We rent FPV racing quadcopters to clubs and flying schools, and renters crash them most weeks.
We need a bare quadcopter frame, 295 mm class, as a kit; our workshops fit motors and electronics.

1. Volume: 3,000 frames a year.
2. Motor centres lie 295 mm apart on each diagonal. Neighbouring 7 inch (178 mm) propellers clear each other by at least 10 mm.
3. Motors fix with M3 screws on circles of 16 to 19 mm and need an 8 mm hole for the shaft end. Each pulls up to 24 N; it may then rise no more than 2.5 mm relative to the body.
4. The kit weighs at most 140 g, including whatever holds the battery.
5. A finished craft weighs up to 1.2 kg. Landing level at 1 m/s on a hard floor must not bring hard parts to the ground.
6. Boards have hole squares of 30.5 mm (M3) or 20 mm (M2). We need two board places. The gyro board, on a 30.5 mm square, must be shielded from motor vibration.
7. The pilot's camera is 19 mm wide, with M2 screws in its sides. Its tilt is adjustable, and the lens needs shielding in a nose-first crash.
8. The battery, up to 350 g and 40 x 45 mm in section, is changed without tools. A 150 g action camera rides above the nose.
9. A broken arm is put right within 10 minutes with one hand tool, leaving boards in place (lead soldering excluded). Keep the kinds of spare few.
10. Use is outdoors, in dust and wet grass. Motor and battery leads must not chafe.
11. The bare frame stores in a tray 300 x 300 x 45 mm.
12. The maker is a small CNC workshop with a 600 x 500 mm machine table and no moulds. Two people assemble by hand.

The designer's answer:

**What the brief loads**

Two cases size the frame. In flight, 24 N pulls up at each motor. In a crash, once a propeller gives way, an arm or the nose takes the blow, so those pieces must be strong, and the arms quick to change. Four motors give 96 N on a craft weighing 11.8 N, about 8 g, so a 3.5 N battery presses on the deck with up to 28 N.

**Placing four discs round a narrow body**

A 295 mm diagonal allows a square of 209 mm. Its discs clear each other by 31 mm, but come within about 1 mm of the deck, near the nose. I use a rectangle, 193 mm fore and aft by 223 mm across. The discs then clear each other by 193 - 177.8 = 15 mm and the deck by about 6 mm.

**Separate arms, held near the ends of the body**

A one-piece cross would need fewer screws. But one broken arm would scrap the whole floor, and every board would have to come off it. Separate arms can each be cut along the fibres.

If all four arms met at the centre, the board screws would have to pass through their roots. I put the roots in two pairs, with screws at x = ±28 and ±37.5 mm, which leaves the middle bay to the boards. Left and right arms are one piece turned over, so one spare fits all corners.

**How thick an arm**

The clamp's edge crosses the arm 107 mm from the motor centre, where the arm is 12 mm wide. For carbon plate of 60 GPa:

- Stress at 5 mm thickness: 24 x 107 / (12 x 5² / 6) = 51 MPa, or about 52 MPa with the edges chamfered.
- Rise: 24 x 107³ / (3 x 60,000 x 117) = 1.4 mm, where 117 mm⁴ is for the shank's mean width of 11.25 mm.
- At 4 mm thickness the rise is 2.7 mm, over the limit.

Aluminium of the same size is about as stiff, but at 2.7 against 1.5 g/cm³ it adds some 45 g to four arms of about 57 g. That breaks the mass limit. I choose 5 mm carbon. With 700 MPa along the fibres, an arm should break at about 13 times full thrust, some 320 N; this is an estimate to test.

**Gripping the roots**

Each root lies on the 2.5 mm bottom plate, under a 2 mm clamp plate shared by the pair. A full-length second plate would also work, but adds about 10 g and takes height from the boards.

Two M3 screws per arm come up from below. The outer one ends in a press nut in the clamp plate, the inner one in a short standoff. At 0.8 N m each gives 0.8 / (0.2 x 0.003) = 1,300 N. Thrust tries to lever the root about its inner edge, some 8 mm behind the screws: 24 x 124 / 8 = 370 N, shared by two screws. The joint stays closed.

**A 25 mm bay**

Stack screws 25 mm long reach 20.5 mm above the bottom plate. With the deck at 25 mm, 4.5 mm remains for the battery strap to pass over them. A 35 mm bay would make the frame 48.5 mm tall, too much for the tray. Eight aluminium standoffs, four of 25 mm and four of 18 mm on the clamp plates, carry the 2.5 mm deck.

**Keeping vibration out of the gyro**

An arm with a 57 g motor acts as a spring of 24 / 1.4 = 17 N/mm with about 60 g on it, and rings at about 85 Hz. Motors will pass through that. Each stack screw therefore sits in a two-flanged silicone grommet, in a 4 mm hole. The boards rest on the upper flange and the screw head bears on the lower one, so no hard piece joins them to the plate.

**A camera cage without its own screws**

Two upright 2.5 mm plates stand 19.2 mm apart. Angle brackets would add screws and mass. Instead, a tab drops into the bottom plate and two keys stand in blind grooves under the deck. The plate's shoulder is 0.05 mm taller than the standoffs, so the deck springs down on it and stops rattle. That needs the shoulder height and the 25 mm standoffs held to 0.02 mm. The plates reach about 14 mm ahead of the camera's screw.

**Ground contact**

Foam pads 10 mm high sit under the arms, 60 mm inboard of the motors. The lowest screw heads are 3.85 mm off the floor. A landing brings 0.5 x 1.2 x 1² = 0.6 J; I estimate 3.2 mm of squash. Thin lips guard the bottom plate's edges at nose and tail, and come off with two screws each. In a level slide the screw heads, 1.65 mm lower, scrape first.

**Cutting 3,000 sets**

All plates and arms are nested and routed from carbon sheet, which needs no moulds. Bottom plate, clamps and lips are cut from one side. Arms and camera plates show either face, so they are chamfered on both; the deck is grooved underneath. For these the sheet is turned over once. Standoffs are turned from bar and anodised, which also insulates aluminium from carbon in the wet. The foam and rubber pads are die-cut with adhesive backs.

Bought parts are the M3 screws, press nuts, grommets and a 20 x 250 mm hook-and-loop strap. Round a 40 x 45 mm battery, pad and deck the strap needs 2 x (40 + 48.5) = 177 mm, leaving 73 mm to close.

**Leads**

Motor leads are taped along the chamfered arms. The battery lead drops through a long deck window with chamfered edges. An 8 mm hole at the tail takes an antenna socket.

**Assembly and arm changes**

1. Lip screws and inner arm screws stand head down in a nest. Lips, bottom plate and long standoffs go over them.
2. Each pair of arms follows with its clamp plate, short standoffs and outer screws.
3. Grommets, stack screws and camera plates go in, then the deck with eight countersunk screws.
4. Pads are stuck on last.

Pins in the nest enter the motor bores, because play at the root screws could swing a motor sideways. An arm changed later has no such pins. With 3.2 mm root holes its motor could swing about 3.7 mm, and two such neighbours would leave their propellers only about 9 mm apart. The arms' root holes are therefore 3.1 mm. Nuts and standoffs stay where the nest set them, so only the old and the new arm's play count, 0.2 mm in all across screws 12.7 mm apart: 0.2 x 116 / 12.7 = 1.8 mm at the motor. But M3 screws may be 0.13 mm under size. That makes it 0.46 x 116 / 12.7 = 4.2 mm, and two such neighbours would leave only 15 - 2 x 4.2 x 0.83 = 8 mm. So whoever changes an arm presses its motor away from the one ahead or behind while tightening the root screws. Then only the old arm's play can bring the propellers closer: 0.23 x 116 / 12.7 = 2.1 mm at the motor.

To change an arm, take out its two screws from below and pull it outward. The other arm's screws hold the clamp, and the deck holds the standoff. All frame screws take a 2 mm key. A motor's own screws may need another, so workshops fit the motors with M3 x 8 button-head screws, which take the same one. Through the 5 mm arm these reach 8 - 5 = 3 mm into the motor. Its threads must be deeper than that, or the screws could touch the winding; a shallower motor needs shorter screws. Sixteen weigh about 9 g and would bring the kit to 146 g, so they are bought with the motors.

**Check against the brief**

- Volume: not shown yet. 3,000 frames take 36,000 carbon pieces a year, whose machine hours have to be worked out.
- Diagonal and propellers: met, 295 mm and 15 mm clearance from the nest. Two neighbouring arms changed without a gauge still leave 15 - 2 x 2.1 x 0.83 = 11.5 mm, if their motors are pressed apart while the root screws are tightened; otherwise it can be as little as 8 mm, which misses the 10 mm. The kit's instructions must therefore demand it.
- Motor face: met, with M3 slots for circles of 16 to 19 mm round an 8 mm bore. Rise: 1.4 mm from the arm alone; the body's share is to be tested.
- Mass: to be tested. With carbon at 1.5 g/cm³ I estimate and specify 133 g for the frame. A 4 g strap makes 137 g, which is only just within 140 g. At 1.6 g/cm³, which such plate can have, the arms alone add 57 x 0.1 / 1.5 = 4 g and take it over. The sheet's density must be agreed with its supplier, or the plates lightened.
- Landing: to be tested; the estimated margin is only 0.6 mm, and the arms' bending takes some of it. If a screw head touches, the pads must be higher.
- Boards: both patterns met in two bays. Damping is to be tested, and exists only on the middle 30.5 mm square.
- Camera: width met, 19.2 mm for 19; adjustment met, on M2 screws in slots. Tilt range and lens cover are to be tested with the chosen camera.
- Battery: met, by a strap with 73 mm to close. Action camera: cable ties through the deck hold it, but the front discs are only 64 mm apart there, and 45 mm at the narrowest. Its width has to be checked, or a mount must lift it above them.
- Arm change: one 2 mm key does the arm's two screws and the motor's four, if workshops fit the motors with the button-head screws above; time is to be tested. One kind of arm.
- Weather and chafing: to be tested in use.
- Tray: met, 228 x 271 x 38.5 mm, with the strap laid flat.
- Maker: no moulds, and each routed piece fits the table. Whether the router holds the camera plates' 0.02 mm must be settled by a trial cut; if not, their shoulders need grinding. Turning, anodising and die-cutting may have to be bought in.

Changing a camera plate means removing all eight deck screws. I accept that for a cage with no screws of its own.

design.py (build123d, millimetres) builds the pieces and their assembly, and ends with product, the parts list, where each made piece names the folder of its shop programs. Its other words: bodies: what moves as one, the first standing still; joins: how the copies of a body hold; order: each copy with the way it comes from, and how far; beside: lies by the product; carries: the load of its use; yearly: how many are made in a year; spec: the ratings, loads, sizes and flows of such a product; tolerances: datums, sizes and fits that matter, by piece.

FILE: design.py
"""FPV racing quadcopter frame, 295 mm, for 7 inch propellers: the bare kit, nose toward -x.

Motors, propellers, boards, camera and battery are the buyer's; the frame has the faces that they fit.
"""
import functools
import math

from build123d import *


# All plates and arms are cut from this stock and no other: 60 GPa and 700 MPa along its fibres, which run along each piece's x.
# At full thrust an arm bears 52 MPa and rises 1.4; with its motor it rings at 85 Hz, and it breaks at 13 times the thrust.
CARBON = "carbon fibre plate, woven 0/90, T300 3K twill in epoxy, matte"
LAMINATE = "phenolic laminate"

# Layers, from the floor up
FOOT_H = 10  # the pads give 3.8 before a screw head meets the ground; a landing at 1 m/s takes 3.2
ARM_T = 5
PLATE_T = 2.5  # bottom, top and camera plates
THIN_T = 2  # clamp plates and lips
BAY_H = 25  # between bottom plate and top plate
GRIP_T = 1  # battery pad
EDGE = 0.3  # chamfer round every plate's upper face; round both faces of arms, camera plates and top plate
PLAY = 0.3  # between routed edges that must not bind
ARM_Z = FOOT_H
BOTTOM_Z = ARM_Z - PLATE_T
LIP_Z = BOTTOM_Z - THIN_T
CLAMP_Z = ARM_Z + ARM_T
CLAMP_TOP = CLAMP_Z + THIN_T
TOP_Z = ARM_Z + BAY_H
DECK_Z = TOP_Z + PLATE_T
SHORT_H = TOP_Z - CLAMP_TOP

MOTOR_X, MOTOR_Y = 193 / 2, 223 / 2
ARM_ANGLE = 56

# Screw places (x, y), each also at -y; the two at the arm roots also at -x
NOSE_POST = (-73, 15.5)
ROOT_POST = (37.5, 10.5)
ROOT_NUT = (28, 19)
TAIL_POST = (91.5, 10)

# M3 fastenings
M3, M3_PITCH, M3_CORE, M3_HOLE, M2_HOLE = 3, 0.5, 2.5, 3.2, 2.2
KEY_AF, KEY_DEPTH = 2, 1.1
SUNK_D, SUNK_H, SUNK_RIM = 6, 1.7, 0.2  # DIN 7991 head
BUTTON_D, BUTTON_H, BUTTON_RIM, BUTTON_TOP = 5.7, 1.65, 0.25, 2.6  # ISO 7380 head
DECK_SCREW, NUT_SCREW, POST_SCREW, LIP_SCREW = 8, 12, 14, 10  # lengths
STACK_SCREW = 25
NUT_D, NUT_H = 6.5, 2  # press nut
NUT_HOLE, NUT_SHANK, NUT_CREST, NUT_ROOT, NUT_TEETH = 4.2, 1.5, 4.5, 4, 16  # its serrated shank broaches the drilled hole

# Stack dampers: two-flanged silicone grommets. The boards lie on the upper flange and the screw's head under the lower one
DAMPER_D, DAMPER_H, DAMPER_TIP, DAMPER_ROUND = 6, 2, 4.5, 0.4  # a flange; the lower one tapers, to lead it through the hole
DAMPER_HOLE, DAMPER_GRIP = 4, 0.2  # its groove is so much narrower than the plate, and its bore than the screw

# Standoffs
POST_D, WAIST_D, WAIST_RUN, POST_EDGE = 6, 5, 1, 0.3
KNURL_L, KNURL_TEETH, KNURL_DEPTH, KNURL_HELIX = 4.5, 18, 0.15, 30  # diamond knurl, 1 mm pitch
TAP_DEPTH, DRILL_DEPTH, TAP_MOUTH = 7, 9.5, 3.6  # at both ends

# Board faces: the 30.5 x 30.5 (M3) and 20 x 20 (M2) flight stack patterns, amidships and in the rear bay
STACK, MINI_STACK, REAR_BAY_X = 30.5, 20, 64.5

# Motor face: M3 screws on circles of 16 to 19, as on 23xx to 28xx outrunners
MOTOR_PCD, MOTOR_BORE = (16, 19), 8

# Camera face: a 19 mm micro camera, held and tilted on M2 screws
CAMERA_GAP = 19.2
CAMERA_SLOT, CAMERA_SLOT_AT, CAMERA_SLOT_ANGLE = 5, (-79, 14), -25
TAB_X, TAB_L, TAB_H, RELIEF_D = -80, 7, 2.3, 1.6  # the camera plate's lower tab
TAB_PLAY = 0.15  # it drops in by hand: its slot is so much longer, and slot and grooves are so much wider than the sheet
KEYS = [(-75, -67.5), (-46, -42.5)]  # from and to in x: two keys on its upper edge stand in blind grooves under the deck
KEY_H, GROOVE_DEPTH = 1, 1.2
PINCH = 0.05  # its shoulder stands so much over the standoffs: the deck's tips spring down on it
CAMERA_H = BAY_H + PINCH
TIE_NOTCH, TIE_NOTCH_H = (-65, -47.5), 22.5  # in its upper edge: room for cable ties through the deck's gills
BROW_X = -82  # the top plate's front tips
HORN_X = BROW_X - PLAY  # the camera plates' horns rise just ahead of them

# Landing pads
FOOT_L, FOOT_W, FOOT_R, FOOT_FROM_MOTOR = 28, 10, 2.5, 60

STRAP_W, STRAP_L, STRAP_T, STRAP_RING_D, STRAP_TAIL_ANGLE, STRAP_END_R = 20, 250, 1.2, 64, 80, 8
BUCKLE_BAR, BUCKLE_SPAN, BUCKLE_R = 2.5, 8, 1  # its section, and from bar to bar
STRAP_AT, STRAP_TURN = (-165, 30), 115

# Outlines are corners (x, y, radius). A "half" runs along the +y side and is mirrored.
# Top plate
DECK_Y = 14  # half its width under the battery
DECK_WAIST = [(-6.5, DECK_Y, 6), (-4, DECK_Y + 0.8, 6), (4, DECK_Y + 0.8, 6), (6.5, DECK_Y, 6), (30.5, DECK_Y, 1.5), (33, 16.5, 2), (40.5, 17, 2), (46, 13, 3)]
TOP_HALF = [
    (-73, 0, 0), (-73, 9.5, 8), (BROW_X, 9.5, 0.5), (BROW_X, 17, 9), (-69.5, 21, 3), (-65, 15.5, 3), (-43, 15.5, 3), (-41, 17, 3), (-33.5, 16.5, 2), (-31, DECK_Y, 2),
    *DECK_WAIST, (72.5, 10, 6), (81, 15.5, 3), (95, 14, 2), (98.5, 6.5, 1), (89.5, 5.5, 2), (86, 0, 2)]
LATTICE_R, LATTICE_RIB, LATTICE_Y = 0.8, 1.5, 9.5
LATTICE_SIDE = [(6.5, LATTICE_Y, LATTICE_R), (15.5, 2.5, LATTICE_R), (24.5, LATTICE_Y, LATTICE_R)]
LATTICE_MIDDLE = [(LATTICE_RIB, LATTICE_RIB, LATTICE_R), (12, LATTICE_RIB, LATTICE_R), (LATTICE_RIB, 10, LATTICE_R)]
LATTICE_END = [(19, LATTICE_RIB, LATTICE_R), (37.5, LATTICE_RIB, LATTICE_R), (30, LATTICE_Y, LATTICE_R)]
LEAD_WINDOW_HALF = [(41, 0, 1.5), (44.5, 6.5, 1.5), (68, 4.5, 1.5), (70, 0, 1.5)]  # for the battery lead; chamfered, so that it doesn't chafe
BROW_WINDOW_HALF = [(-47, 8, 1.2), (-43.5, 8, 1.2), (-41, 0, 3)]
EYE_WINDOW = [(-71, 5.5, 0.8), (-69, 3, 2), (-64.5, 2, 1.5), (-59.5, 6.5, 0.8), (-63, 8, 2), (-69.5, 7, 2)]
GILL_AT, GILL_PITCH, GILL_SIZE, GILL_ANGLE = (-56.5, 11.5), 6.3, (3.7, 2.3), 120
ANTENNA_X, ANTENNA_D, TIE_Y, TIE_SLOT = 78.5, 8, 6.5, (4, 1.7)

# Battery pad: it follows the top plate, inside the chamfer
GRIP_HALF = [
    (-17.5, 0, 3), (-29, 9, 2), (-29, DECK_Y - EDGE, 2.5), *[(x, y - EDGE, r) for x, y, r in DECK_WAIST], (63.5, 11 - EDGE, 1.5), (64, 8, 3), (63, 5 + EDGE, 1),
    *[(x - EDGE, y and y + EDGE, r) for x, y, r in LEAD_WINDOW_HALF[1::-1]]]
GRIP_HOLE = 6.5

# Bottom plate
BELLY_Y, STACK_EAR_Y, BAY_EAR_Y = 17.5, 19.5, 19
BOTTOM_HALF = [
    (-88, 0, 12), (-86, 7, 1.5), (-89.5, 10.5, 1.5), (-87, 16, 6), (-72, 21, 3), (-67, 16.5, 2), (-40, BELLY_Y, 3), (-30, 26, 2),
    (-19.5, STACK_EAR_Y, 3), (-13.5, STACK_EAR_Y, 3), (-11.5, BELLY_Y, 3), (11.5, BELLY_Y, 3), (13.5, STACK_EAR_Y, 3), (17.5, STACK_EAR_Y, 3), (26.5, 25.5, 2),
    (40, BAY_EAR_Y, 3), (50.5, BAY_EAR_Y, 2.5), (56, 12.5, 2), (72.5, 12, 2), (78.5, BAY_EAR_Y, 2.5), (84, 17.5, 2), (86.5, 14.5, 2), (94, 13.5, 1.5), (96.5, 8, 1.5),
    (92.5, 2.5, 2), (92.5, 0, 0)]
BOTTOM_WINDOWS = [  # each also at -y
    [(-83, 1.5, 1), (-75.5, 1.5, 1), (-72.5, 8, 0.8), (-81, 7, 1)],
    [(-71, 2, 1), (-60, 2, 1.5), (-53.5, 11.5, 1), (-67, 11, 1.5)],
    [(-54, 1.5, 0.8), (-42, 2.5, 1), (-42, 5, 1), (-48.5, 9.5, 1)],
    [(43, 1.5, 1), (58.5, 1.5, 1), (60.5, 7, 1), (43, 5, 1)],
    [(61.5, 2, 1), (70.5, 2, 1), (72.5, 6, 1), (63.5, 7, 1)]]
STACK_WINDOW = [(10, 5, 1.5), (12, 2, 1.5), (23.5, 3, 1.5), (25, 5.5, 1.5), (21.5, 10.5, 2.5)]
MIDDLE_WINDOW_HALF = [(-8.5, 0, 1.5), (-6, 3, 1.5), (6, 3, 1.5), (8.5, 0, 1.5)]
TAIL_WINDOW_HALF = [(73, 0, 1.5), (75, 5.5, 1.5), (86.5, 5, 1.5), (88.5, 0, 1.5)]
MIDDLE_SLOT, MIDDLE_SLOT_Y = (9.5, 2.2), 6.5

# Lips: skid plates under nose and tail
NOSE_LIP_HALF = [
    (-89.5, 0, 12), (-87.5, 6.5, 1.5), (-91, 10, 2), (-88, 17.5, 8), (-71, 23.5, 3), (-65, 16.5, 1.5), (-68, 12, 3), (-72, 2, 3), (-72, 0, 0)]
TAIL_LIP_HALF = [(88.5, 0, 2), (87.5, 4, 1.5), (84.5, 5, 0.8), (88, 16.5, 1), (95.5, 14.5, 1.5), (99, 8, 1.5), (94.5, 2.5, 2), (94.5, 0, 0)]

# The arm roots and the clamp plate over them share their inner edge, ear and heel
ROOT_IN, ROOT_OUT = 32, 40
ROOT_GAP = PLAY  # between the two roots of a pair, on the centre line
ROOT_HOLE = 3.1  # in the arms, closer than M3_HOLE: an arm changed without a gauge brings its motor at most 2.1 toward the one ahead or behind, if pressed away from it while tightened
ROOT_EAR = [(ROOT_IN, 5, 6), (23.5, 17, 4), (24.5, 23.5, 3)]
ROOT_HEEL = [(42.5, 12, 3), (ROOT_OUT, 5, 4)]
CLAMP_HALF = [(ROOT_IN, 0, 0), *ROOT_EAR, (30, 24.5, 1.5), (32, 26.5, 0.8), (40.5, 20, 1.5), *ROOT_HEEL, (ROOT_OUT, 0, 0)]

# Arm, about its motor centre, +x toward the tip
SHANK_ROOT_W, SHANK_TIP_W, EAR_NECK_X, HEEL_NECK_X = 12, 10.5, -108.5, -111
LOBE = [(2, 9, 2), (4, 11, 2), (9, 12, 1.5)]
MOTOR_PAD_HALF = [(-16, SHANK_TIP_W / 2, 14), (-11, 9, 3), *[(-x, y, r) for x, y, r in LOBE[::-1]], *LOBE, (11, 9.5, 1.5), (20, 7.5, 25), (27, 3, 5), (29, 0, 2.5)]
TIP_WINDOW_HALF = [(9, 0, 1.3), (13.5, 4, 1.3), (23.5, 0, 1.3)]

# Camera plate, as (x, height over the bottom plate, radius)
CAMERA_FRONT = [(HORN_X, BAY_H + 3, 0.5), (-90, 21.5, 18), (-93, 15, 0.5), (-82.5, 9, 1.5), (-84, 3.5, 7), (-88, 0, 0.5)]
CAMERA_BACK = [(-70.5, 0, 0.5), (-76.5, 5, 4), (-73, 16, 3), (-46.5, 18.5, 2), (KEYS[1][1], 24, 2)]  # its heel, behind the standoff
KEY_TOP = BAY_H + KEY_H
CAMERA_TOP = [
    (KEYS[1][1], KEY_TOP, 0.5), (KEYS[1][0] + KEY_H / 2, KEY_TOP, 0.5), (TIE_NOTCH[1], TIE_NOTCH_H, 1), (TIE_NOTCH[0], TIE_NOTCH_H, 1),
    (KEYS[0][1] - KEY_H, KEY_TOP, 0.5), (KEYS[0][0] + KEY_H, KEY_TOP, 0.5), (KEYS[0][0], CAMERA_H, 1), (HORN_X, CAMERA_H, 0)]

# Loads in use, in newtons: a 6S 2200 mAh battery, an action camera on the brow, and the full thrust of a 2807 motor
BATTERY_N, ACTION_CAMERA_N, THRUST_N = 3.5, 1.5, 24


def flipped(corners, x=1, y=1):
    return [(x * u, y * v, r) for u, v, r in corners]


def whole(half):
    """Both sides of an outline; a point on the centre line with no radius only marks where a straight edge crosses it."""
    return [c for c in half if c[1] or c[2]] + [c for c in flipped(half, y=-1)[::-1] if c[1]]


def both_sides(corners):
    return [corners, flipped(corners, y=-1)]


def four_ways(corners):
    return both_sides(corners) + both_sides(flipped(corners, x=-1))


def pair(x, y):
    return [(x, -y), (x, y)]


def four(x, y):
    return pair(-x, y) + pair(x, y)


def profile(*outlines):
    """A sketch of outlines with rounded corners."""
    with BuildSketch() as sketch:
        for corners in outlines:
            with BuildLine():
                FilletPolyline([c[:2] for c in corners], radius=[c[2] for c in corners], close=True)
            make_face()
    return sketch.sketch


def star(crest, root, teeth):
    """A sketch of a serrated section."""
    with BuildSketch() as sketch:
        Polygon(*[Vector(root if k % 2 else crest, 0).rotate(Axis.Z, 180 * k / teeth) for k in range(2 * teeth)], align=None)
    return sketch.sketch


def on_arm(x, y, *rest):
    """A place on the frame's rear right quarter, in the arm's own coordinates."""
    p = Vector(x - MOTOR_X, y - MOTOR_Y).rotate(Axis.Z, -ARM_ANGLE)
    return (p.X, p.Y, *rest)


def rim(part, face=-1):
    """The edges round the upper face of a plate."""
    return part.faces().sort_by(Axis.Z)[face].outer_wire().edges()


def rims(part):
    """The edges round both faces of a plate."""
    return rim(part, 0) + rim(part)


UP = (0, 0, 1)
LONG_POSTS = pair(*NOSE_POST) + pair(*TAIL_POST)
SHORT_POSTS = four(*ROOT_POST)
NUTS = four(*ROOT_NUT)
STACK_POSTS = four(STACK / 2, STACK / 2)
CAMERA_Y = (CAMERA_GAP + PLATE_T) / 2
TAB_SLOTS = pair(TAB_X, CAMERA_Y)
ARM_HOLES = [on_arm(*ROOT_POST), on_arm(*ROOT_NUT)]
LATTICE = four_ways(LATTICE_SIDE) + four_ways(LATTICE_MIDDLE) + both_sides(LATTICE_END)
ARM_OUTLINE = [
    (EAR_NECK_X, SHANK_ROOT_W / 2, 1.5), *whole(MOTOR_PAD_HALF), (HEEL_NECK_X, -SHANK_ROOT_W / 2, 1.5),
    *[on_arm(*c) for c in [*ROOT_HEEL, (ROOT_OUT, ROOT_GAP / 2, 0.5), (ROOT_IN, ROOT_GAP / 2, 0.5), *ROOT_EAR]]]
CAMERA_OUTLINE = [
    *CAMERA_FRONT, (TAB_X - TAB_L / 2, 0, 0), (TAB_X - TAB_L / 2, -TAB_H, 0.5), (TAB_X + TAB_L / 2, -TAB_H, 0.5), (TAB_X + TAB_L / 2, 0, 0),
    *CAMERA_BACK, *CAMERA_TOP]


def make_bottom_plate():
    with BuildPart() as plate:
        extrude(profile(whole(BOTTOM_HALF)), PLATE_T, dir=UP)
        chamfer(rim(plate), EDGE)
        windows = [w for corners in BOTTOM_WINDOWS for w in both_sides(corners)] + four_ways(STACK_WINDOW)
        extrude(profile(*windows, whole(MIDDLE_WINDOW_HALF), whole(TAIL_WINDOW_HALF)), PLATE_T, dir=UP, mode=Mode.SUBTRACT)
        with BuildSketch():
            with Locations(pair(0, MIDDLE_SLOT_Y)):
                SlotOverall(*MIDDLE_SLOT)
            # Slots for the camera plates; the reliefs lie in the long sides, so that the tab bears on the whole end walls
            length, width = TAB_L + TAB_PLAY, PLATE_T + TAB_PLAY
            with Locations(TAB_SLOTS):
                Rectangle(length, width)
                with GridLocations(length - RELIEF_D, width, 2, 2):
                    Circle(RELIEF_D / 2)
            with Locations(LONG_POSTS + SHORT_POSTS + NUTS):
                Circle(M3_HOLE / 2)
            with Locations(STACK_POSTS):
                Circle(DAMPER_HOLE / 2)
            with Locations((REAR_BAY_X, 0)), GridLocations(STACK, STACK, 2, 2):
                Circle(M3_HOLE / 2)
            with Locations((0, 0), (REAR_BAY_X, 0)), GridLocations(MINI_STACK, MINI_STACK, 2, 2):
                Circle(M2_HOLE / 2)
        extrude(amount=PLATE_T, mode=Mode.SUBTRACT)
    return plate.part


def make_top_plate():
    with BuildPart() as plate:
        extrude(profile(whole(TOP_HALF)), PLATE_T, dir=UP)
        extrude(profile(whole(LEAD_WINDOW_HALF)), PLATE_T, dir=UP, mode=Mode.SUBTRACT)
        chamfer(plate.faces().filter_by(Axis.Z).edges(), EDGE)
        windows = LATTICE + both_sides(flipped(LATTICE_END, x=-1)) + both_sides(EYE_WINDOW)
        extrude(profile(*windows, whole(BROW_WINDOW_HALF)), PLATE_T, dir=UP, mode=Mode.SUBTRACT)
        with BuildSketch():
            for side in (-1, 1):
                with Locations((GILL_AT[0], side * GILL_AT[1])), GridLocations(GILL_PITCH, 0, 3, 1):
                    SlotOverall(*GILL_SIZE, rotation=side * GILL_ANGLE)
            with Locations((ANTENNA_X, 0)):
                Circle(ANTENNA_D / 2)
            with Locations(pair(ANTENNA_X, TIE_Y)):
                SlotOverall(*TIE_SLOT)
        extrude(amount=PLATE_T, mode=Mode.SUBTRACT)
        with Locations([(x, y, PLATE_T) for x, y in LONG_POSTS + SHORT_POSTS]):
            CounterSinkHole(M3_HOLE / 2, SUNK_D / 2, counter_sink_angle=90)
        # Grooves in the underside hold the camera plates upright and in line
        with BuildSketch():
            for start, end in KEYS:
                with Locations(pair((start + end) / 2, CAMERA_Y)):
                    SlotCenterToCenter(end - start, PLATE_T + TAB_PLAY)
        extrude(amount=GROOVE_DEPTH, mode=Mode.SUBTRACT)
    return plate.part


def make_arm():
    """One arm serves all four corners: two are turned over."""
    with BuildPart() as arm:
        extrude(profile(ARM_OUTLINE), ARM_T, dir=UP)
        chamfer(rims(arm), EDGE)
        extrude(profile(whole(TIP_WINDOW_HALF)), ARM_T, dir=UP, mode=Mode.SUBTRACT)
        with BuildSketch():
            Circle(MOTOR_BORE / 2)
            with PolarLocations(sum(MOTOR_PCD) / 4, 4, start_angle=45):
                SlotCenterToCenter((MOTOR_PCD[1] - MOTOR_PCD[0]) / 2, M3_HOLE)
            with Locations(ARM_HOLES):
                Circle(ROOT_HOLE / 2)
        extrude(amount=ARM_T, mode=Mode.SUBTRACT)
    return arm.part


def make_clamp_plate():
    with BuildPart() as plate:
        extrude(profile(whole(CLAMP_HALF)), THIN_T, dir=UP)
        chamfer(rim(plate), EDGE)
        with Locations(pair(*ROOT_POST)):
            Hole(M3_HOLE / 2)
        with Locations(pair(*ROOT_NUT)):
            Hole(NUT_HOLE / 2)
    return plate.part


def make_camera_plate():
    """Drawn lying flat: y is the height over the bottom plate."""
    with BuildPart() as plate:
        extrude(profile(CAMERA_OUTLINE), PLATE_T, dir=UP)
        with BuildSketch():
            with Locations(CAMERA_SLOT_AT):
                SlotOverall(CAMERA_SLOT, M2_HOLE, rotation=CAMERA_SLOT_ANGLE)
            # Reliefs let the inside corners seat on the two plates
            with Locations((TAB_X, 0)), GridLocations(TAB_L + RELIEF_D, 0, 2, 1):
                Circle(RELIEF_D / 2)
            with Locations((HORN_X + RELIEF_D / 2, CAMERA_H)):
                Circle(RELIEF_D / 2)
        extrude(amount=PLATE_T, mode=Mode.SUBTRACT)
        chamfer(rims(plate), EDGE)
    return plate.part


def lip(half, post):
    with BuildPart() as plate:
        extrude(profile(whole(half)), THIN_T, dir=UP)
        chamfer(rim(plate), EDGE)
        with Locations(pair(*post)):
            Hole(M3_HOLE / 2)
    return plate.part


def make_nose_lip():
    return lip(NOSE_LIP_HALF, NOSE_POST)


def make_tail_lip():
    return lip(TAIL_LIP_HALF, TAIL_POST)


def standoff_end():
    """(radius, distance from the end) of a standoff's chamfer, knurled band and run into the waist."""
    return [(POST_D / 2 - POST_EDGE, 0), (POST_D / 2, POST_EDGE), (POST_D / 2, KNURL_L), (WAIST_D / 2, KNURL_L + WAIST_RUN)]


@functools.cache
def knurled_end():
    """Diamonds, where a right-hand and a left-hand twisted star overlap, between the chamfer and the waist."""
    length, crest, root = KNURL_L + WAIST_RUN, POST_D / 2 - 0.02, POST_D / 2 - KNURL_DEPTH
    twist = math.degrees(length * math.tan(math.radians(KNURL_HELIX)) / crest)
    with BuildPart() as end:
        for hand, mode in ((1, Mode.ADD), (-1, Mode.INTERSECT)):
            section = star(crest, root, KNURL_TEETH).face().rotate(Axis.Z, hand * 36 / KNURL_TEETH)
            add(Solid.extrude_linear_with_rotation(section, (0, 0, 0), (0, 0, length), hand * twist), mode=mode)
        with BuildSketch(Plane.XZ):
            Polygon((0, 0), *standoff_end(), (0, length), align=None)
        revolve(axis=Axis.Z, mode=Mode.INTERSECT)
    return end.part


def standoff(length):
    """Knurled at both ends, and tapped M3 from both."""
    end = knurled_end()
    with BuildPart() as post:
        with Locations((0, 0, length / 2)):
            Cylinder(WAIST_D / 2, length - 2 * (KNURL_L + WAIST_RUN))
        with Locations((0, 0, 0), Location((0, 0, length), (180, 0, 0))):
            add(end)
        with Locations(Plane.XY.offset(length), Plane.YX):
            Hole(M3_CORE / 2, DRILL_DEPTH)
            CounterSinkHole(M3 / 2, TAP_MOUTH / 2, TAP_DEPTH, counter_sink_angle=90)
    return post.part


def make_long_standoff():
    return standoff(BAY_H)


def make_short_standoff():
    return standoff(SHORT_H)


def make_battery_pad():
    with BuildPart() as pad:
        extrude(profile(whole(GRIP_HALF)), GRIP_T, dir=UP)
        extrude(profile(*LATTICE), GRIP_T, dir=UP, mode=Mode.SUBTRACT)
        with Locations(pair(*ROOT_POST)):
            Hole(GRIP_HOLE / 2)
    return pad.part


def make_landing_pad():
    with BuildPart() as pad:
        with BuildSketch():
            RectangleRounded(FOOT_L, FOOT_W, FOOT_R)
        extrude(amount=FOOT_H)
    return pad.part


def screw_tip(length):
    lead = 0.7 * M3_PITCH
    return [(0, -length), (M3 / 2 - lead, -length), (M3 / 2, lead - length)]


def make_deck_screw():
    """DIN 7991 M3, countersunk, with a hexagon socket."""
    with BuildPart() as screw:
        with BuildSketch(Plane.XZ):
            Polygon(*screw_tip(DECK_SCREW), (M3 / 2, -SUNK_H), (SUNK_D / 2, -SUNK_RIM), (SUNK_D / 2, 0), (0, 0), align=None)
        revolve(axis=Axis.Z)
        with BuildSketch():
            RegularPolygon(KEY_AF / 2, 6, major_radius=False)
        extrude(amount=-KEY_DEPTH, mode=Mode.SUBTRACT)
    return screw.part


def make_button_screw(length):
    """ISO 7380 M3, with a hexagon socket."""
    with BuildPart() as screw:
        with BuildSketch(Plane.XZ):
            with BuildLine():
                Polyline((BUTTON_TOP / 2, BUTTON_H), (0, BUTTON_H), *screw_tip(length), (M3 / 2, 0), (BUTTON_D / 2, 0), (BUTTON_D / 2, BUTTON_RIM))
                RadiusArc((BUTTON_TOP / 2, BUTTON_H), (BUTTON_D / 2, BUTTON_RIM), M3)
            make_face()
        revolve(axis=Axis.Z)
        with BuildSketch(Plane.XY.offset(BUTTON_H)):
            RegularPolygon(KEY_AF / 2, 6, major_radius=False)
        extrude(amount=-KEY_DEPTH, mode=Mode.SUBTRACT)
    return screw.part


def make_press_nut():
    with BuildPart() as nut:
        Cylinder(NUT_D / 2, NUT_H, align=(Align.CENTER, Align.CENTER, Align.MIN))
        chamfer(nut.edges().sort_by(Axis.Z)[-1], EDGE)
        extrude(star(NUT_CREST / 2, NUT_ROOT / 2, NUT_TEETH), EDGE - NUT_SHANK)
        Cylinder(NUT_ROOT / 2 - 0.05, NUT_SHANK, align=(Align.CENTER, Align.CENTER, Align.MAX))  # the pilot
        Hole(M3 / 2)
    return nut.part


def make_stack_damper():
    """z = 0 is the bottom plate's underside. No hard piece joins the plate to the screw or the boards."""
    bore, neck, flange = (M3 - DAMPER_GRIP) / 2, DAMPER_HOLE / 2, DAMPER_D / 2
    low, high, top = DAMPER_GRIP / 2, PLATE_T - DAMPER_GRIP / 2, PLATE_T + DAMPER_H
    with BuildPart() as damper:
        with BuildSketch(Plane.XZ):
            Polygon((bore, -DAMPER_H), (DAMPER_TIP / 2, -DAMPER_H), (flange, -DAMPER_H / 2), (flange, low), (neck, low),
                    (neck, high), (flange, high), (flange, top), (bore, top), align=None)
        revolve(axis=Axis.Z)
        fillet(damper.edges().filter_by(GeomType.CIRCLE).group_by(Axis.Z)[-1], DAMPER_ROUND)
    return damper.part


def make_battery_strap():
    """One end is welded round the buckle; the other goes through it and back onto itself."""
    ring, upright = STRAP_RING_D / 2, (Align.CENTER, Align.CENTER, Align.MIN)
    bar_angle = math.degrees(math.asin(BUCKLE_SPAN / 2 / ring))
    bar = Vector(ring, 0).rotate(Axis.Z, bar_angle)
    with BuildPart() as strap:
        with BuildSketch(Plane.XZ.rotated((0, 0, bar_angle))) as tail:
            with Locations((ring + STRAP_T / 2, STRAP_W / 2)):
                Rectangle(STRAP_T, STRAP_W)
        revolve(tail.sketch, Axis.Z, STRAP_TAIL_ANGLE)
        fillet(strap.edges().group_by(SortBy.LENGTH)[0].sort_by(Axis.X)[:2], STRAP_END_R)
        with BuildSketch(Plane.XZ.rotated((0, 0, bar_angle))) as band:
            with Locations((ring - STRAP_T / 2, STRAP_W / 2)):
                Rectangle(STRAP_T, STRAP_W)
        revolve(band.sketch, Axis.Z, 360 - 2 * bar_angle)
        with Locations(pair(bar.X, bar.Y)):
            Cylinder(BUCKLE_BAR / 2 + STRAP_T, STRAP_W, align=upright)
        with BuildSketch(Plane.YZ.offset(bar.X)):
            with Locations((0, STRAP_W / 2)):
                RectangleRounded(BUCKLE_SPAN + BUCKLE_BAR, STRAP_W + 2 * BUCKLE_BAR, BUCKLE_R)
                Rectangle(BUCKLE_SPAN - BUCKLE_BAR, STRAP_W, mode=Mode.SUBTRACT)
        extrude(amount=BUCKLE_BAR / 2, both=True)
    return strap.part


def corner(x, y):
    """The motor centre on the floor at that corner (signs of x and y), with +x along the arm."""
    return Location((x * MOTOR_X, y * MOTOR_Y, 0), (0, 0, y * (ARM_ANGLE if x > 0 else 180 - ARM_ANGLE)))


def from_below(places, z):
    return [Location((x, y, z), (180, 0, 0)) for x, y in places]


CORNERS = four(1, 1)  # front left, front right, rear left, rear right
FACE_UP, FACE_DOWN = Location((0, 0, ARM_Z)), Location((0, 0, CLAMP_Z), (180, 0, 0))
STRAP_LEAN = math.degrees(math.atan(BUCKLE_BAR / (STRAP_RING_D - BUCKLE_BAR / 2)))
STRAP_LIFT = STRAP_RING_D / 2 * math.sin(math.radians(STRAP_LEAN))

if __name__ == "__main__":
    arm, clamp, camera_plate, foot = make_arm(), make_clamp_plate(), make_camera_plate(), make_landing_pad()
    long_post, short_post, nut, deck_screw = make_long_standoff(), make_short_standoff(), make_press_nut(), make_deck_screw()
    damper = make_stack_damper()
    nut_screw, post_screw, lip_screw, stack_screw = map(make_button_screw, (NUT_SCREW, POST_SCREW, LIP_SCREW, STACK_SCREW))
    assembly = Compound(children=[
        Location((0, 0, BOTTOM_Z)) * make_bottom_plate(),  # Bottom plate-1
        *[corner(x, y) * (FACE_UP if x == y else FACE_DOWN) * arm for x, y in CORNERS],  # Arm
        *[Location((0, 0, CLAMP_Z), (0, 0, turn)) * clamp for turn in (180, 0)],  # Clamp plate
        *[Location((x, y, CLAMP_TOP)) * nut for x, y in NUTS],  # Press nut
        *[place * nut_screw for place in from_below(NUTS, BOTTOM_Z)],  # Outer arm screw, thread lock
        *[Location((x, y, CLAMP_TOP)) * short_post for x, y in SHORT_POSTS],  # Short standoff
        *[place * post_screw for place in from_below(SHORT_POSTS, BOTTOM_Z)],  # Inner arm screw, thread lock
        Location((0, 0, LIP_Z)) * make_nose_lip(),  # Nose lip-1
        Location((0, 0, LIP_Z)) * make_tail_lip(),  # Tail lip-1
        *[Location((x, y, ARM_Z)) * long_post for x, y in LONG_POSTS],  # Long standoff
        *[place * lip_screw for place in from_below(LONG_POSTS, LIP_Z)],  # Lip screw, thread lock
        *[Location((x, y, BOTTOM_Z)) * damper for x, y in STACK_POSTS],  # Stack damper
        *[place * stack_screw for place in from_below(STACK_POSTS, BOTTOM_Z - DAMPER_H)],  # Stack screw
        *[Location((0, y + PLATE_T / 2, ARM_Z), (90, 0, 0)) * camera_plate for _, y in TAB_SLOTS],  # Camera plate
        Location((0, 0, TOP_Z)) * make_top_plate(),  # Top plate-1
        *[Location((x, y, DECK_Z + SUNK_RIM)) * deck_screw for x, y in LONG_POSTS + SHORT_POSTS],  # Deck screw, thread lock
        Location((0, 0, DECK_Z)) * make_battery_pad(),  # Battery pad-1
        *[corner(x, y) * Location((-FOOT_FROM_MOTOR, 0, 0)) * foot for x, y in CORNERS],  # Landing pad
        Location(STRAP_AT, STRAP_TURN) * Location((0, 0, STRAP_LIFT), (0, -STRAP_LEAN, 0)) * make_battery_strap(),  # Battery strap-1
    ])


def copies(name, *numbers):
    return [f"{name}-{n}" for n in numbers or (1, 2, 3, 4)]


def thread(male, start, end):
    return {"male": male, "d": M3, "pitch": M3_PITCH, "from": [0, 0, start], "to": [0, 0, end]}


def carbon(folder):
    return {"folder": folder, "material": LAMINATE, "stock": CARBON, "finish": "#3a3a3d plastic"}


def anodised(folder, length):
    return {"folder": folder, "material": "aluminium 6061-T6", "finish": "#7d8088 anodised aluminium", "threads": [thread(False, 0, TAP_DEPTH), thread(False, length, length - TAP_DEPTH)]}


def put(names, way, travel):
    return {"put": names, "from": [0, 0, way], "travel": travel}


def clamp_steps(group, plate, corners):
    """A pair of arms and their clamp plate drop over two screws, and are made fast before the next pair comes."""
    return [
        *[put([arm], 1, 15) for arm in copies("Arm", *corners)],
        {"group": group, "steps": [{"put": copies("Clamp plate", plate)}, put(copies("Press nut", *corners), 1, 5)]},
        put([f"@{group}"], 1, 10),
        put(copies("Short standoff", *corners), 1, 15),
        put(copies("Outer arm screw, thread lock", *corners), -1, 20)]


GOLD = "#e4d68a gold"  # the screws are steel with a gold-coloured coat

# The kit has no joint that moves, no drive and no wiring: the four rotor axes and the camera's tilt are those of the buyer's parts.
# Screws into metal are tightened to 0.8 N m with medium thread lock. The dampers grip the stack screws until the buyer's
# boards go on; the lock nuts that come with those draw boards, dampers and screw heads together.
product = {
    "name": "FPV racing quadcopter frame, 295 mm",
    "yearly": 3000,
    "pieces": {
        "Bottom plate": carbon("bottom_plate"),
        "Top plate": carbon("top_plate"),
        "Arm": carbon("arm"),
        "Clamp plate": carbon("clamp_plate"),
        "Camera plate": carbon("camera_plate"),
        "Nose lip": carbon("nose_lip"),
        "Tail lip": carbon("tail_lip"),
        "Long standoff": anodised("long_standoff", BAY_H),
        "Short standoff": anodised("short_standoff", SHORT_H),
        "Battery pad": {"folder": "battery_pad", "material": "rubber EPDM", "finish": "black rubber"},
        "Landing pad": {"folder": "landing_pad", "material": "foam", "finish": "black foam"},  # closed-cell EVA
        "Press nut": {"bought": f"broaching press nut M3, serrated shank {NUT_CREST} for a {NUT_HOLE} hole, zinc-plated steel", "material": "mild steel S235", "finish": "zinc steel", "threads": [thread(False, NUT_H, -NUT_SHANK)]},
        "Deck screw, thread lock": {"bought": f"DIN 7991 M3x{DECK_SCREW} countersunk socket screw", "material": "bolt steel 23MnB4", "finish": GOLD, "threads": [thread(True, -SUNK_H, -DECK_SCREW)]},
        "Outer arm screw, thread lock": {"bought": f"ISO7380 M3x{NUT_SCREW}", "material": "bolt steel 23MnB4", "finish": GOLD},
        "Inner arm screw, thread lock": {"bought": f"ISO7380 M3x{POST_SCREW}", "material": "bolt steel 23MnB4", "finish": GOLD},
        "Lip screw, thread lock": {"bought": f"ISO7380 M3x{LIP_SCREW}", "material": "bolt steel 23MnB4", "finish": GOLD},
        "Stack screw": {"bought": f"ISO7380 M3x{STACK_SCREW}", "finish": "blackened steel"},
        "Stack damper": {"bought": f"two-flanged anti-vibration grommet for M3, {DAMPER_D} across, for a {DAMPER_HOLE} mm hole in {PLATE_T} mm plate", "material": "silicone", "finish": "black rubber"},
        "Battery strap": {"bought": f"hook-and-loop battery strap {STRAP_W} x {STRAP_L} with buckle", "material": "fabric", "finish": "black fabric", "grams": 4},
    },
    "bodies": {"frame": []},
    "beside": ["Battery strap-1"],
    "joins": [
        *[[f"Press nut-{n}", f"Clamp plate-{(n + 1) // 2}", "press"] for n in (1, 2, 3, 4)],
        *[[screw, damper, "press"] for screw, damper in zip(copies("Stack screw"), copies("Stack damper"))],
        *[[pad, arm, "glue"] for pad, arm in zip(copies("Landing pad"), copies("Arm"))],  # both kinds of pad are self-adhesive
        ["Battery pad-1", "Top plate-1", "glue"],
    ],
    # The frame is built up on a nest, one loose piece at a time. The eight screws that end in standoffs stand in it, head down on
    # hexagon bits, and are the pilots for lips, bottom plate, arms and clamp plates. Four shouldered pins on the motor rectangle
    # enter the arms' bores: they carry the overhang and set the diagonals. The nest is open under the outer arm screws and dampers.
    "order": [
        {"put": copies("Lip screw, thread lock") + copies("Inner arm screw, thread lock")},
        put(["Nose lip-1", "Tail lip-1"], 1, 15),
        put(["Bottom plate-1"], 1, 20),
        put(copies("Long standoff"), 1, 15),
        *clamp_steps("front clamp", 1, (1, 2)),
        *clamp_steps("rear clamp", 2, (3, 4)),
        put(copies("Stack damper"), 1, 10),
        put(copies("Stack screw"), -1, 30),
        put(copies("Camera plate", 1, 2), 1, 30),
        put(["Top plate-1"], 1, 15),
        put(copies("Deck screw, thread lock", *range(1, 9)), 1, 15),
        put(["Battery pad-1"], 1, 10),
        put(copies("Landing pad"), -1, 10),
        put(["Battery strap-1"], 1, 30),
    ],
    "tolerances": {  # the deck keeps its pinch on the camera plates
        "Camera plate": {"datums": [[NOSE_POST[0], 0, PLATE_T / 2]], "features": [{"at": [TAB_X + 1, CAMERA_H, PLATE_T / 2], "place": 0.02}]},
        **{name: {"datums": [[(TAP_MOUTH + WAIST_D) / 4, 0, 0]], "features": [{"at": [(TAP_MOUTH + WAIST_D) / 4, 0, length], "place": place}]}
           for name, length, place in (("Long standoff", BAY_H, 0.02), ("Short standoff", SHORT_H, 0.05))},
    },
    "carries": [{"on": ["Battery pad-1"], "newtons": BATTERY_N}, {"on": ["Top plate-1"], "newtons": ACTION_CAMERA_N}],
    "spec": {
        "grams": 133,  # with carbon at 1.5 g/cm3, without the strap
        "size": [228, 271, DECK_Z + GRIP_T],
        "mates": [["Bottom plate-1", f"holes {STACK}"], ["Bottom plate-1", f"holes {MINI_STACK}"], *[["Arm-1", f"PCD {circle}"] for circle in MOTOR_PCD]],
        "loads": [{"on": arm, "newtons": THRUST_N, "way": [0, 0, 1], "at": [x * MOTOR_X, y * MOTOR_Y, CLAMP_Z]} for arm, (x, y) in zip(copies("Arm"), CORNERS)],
    },
}
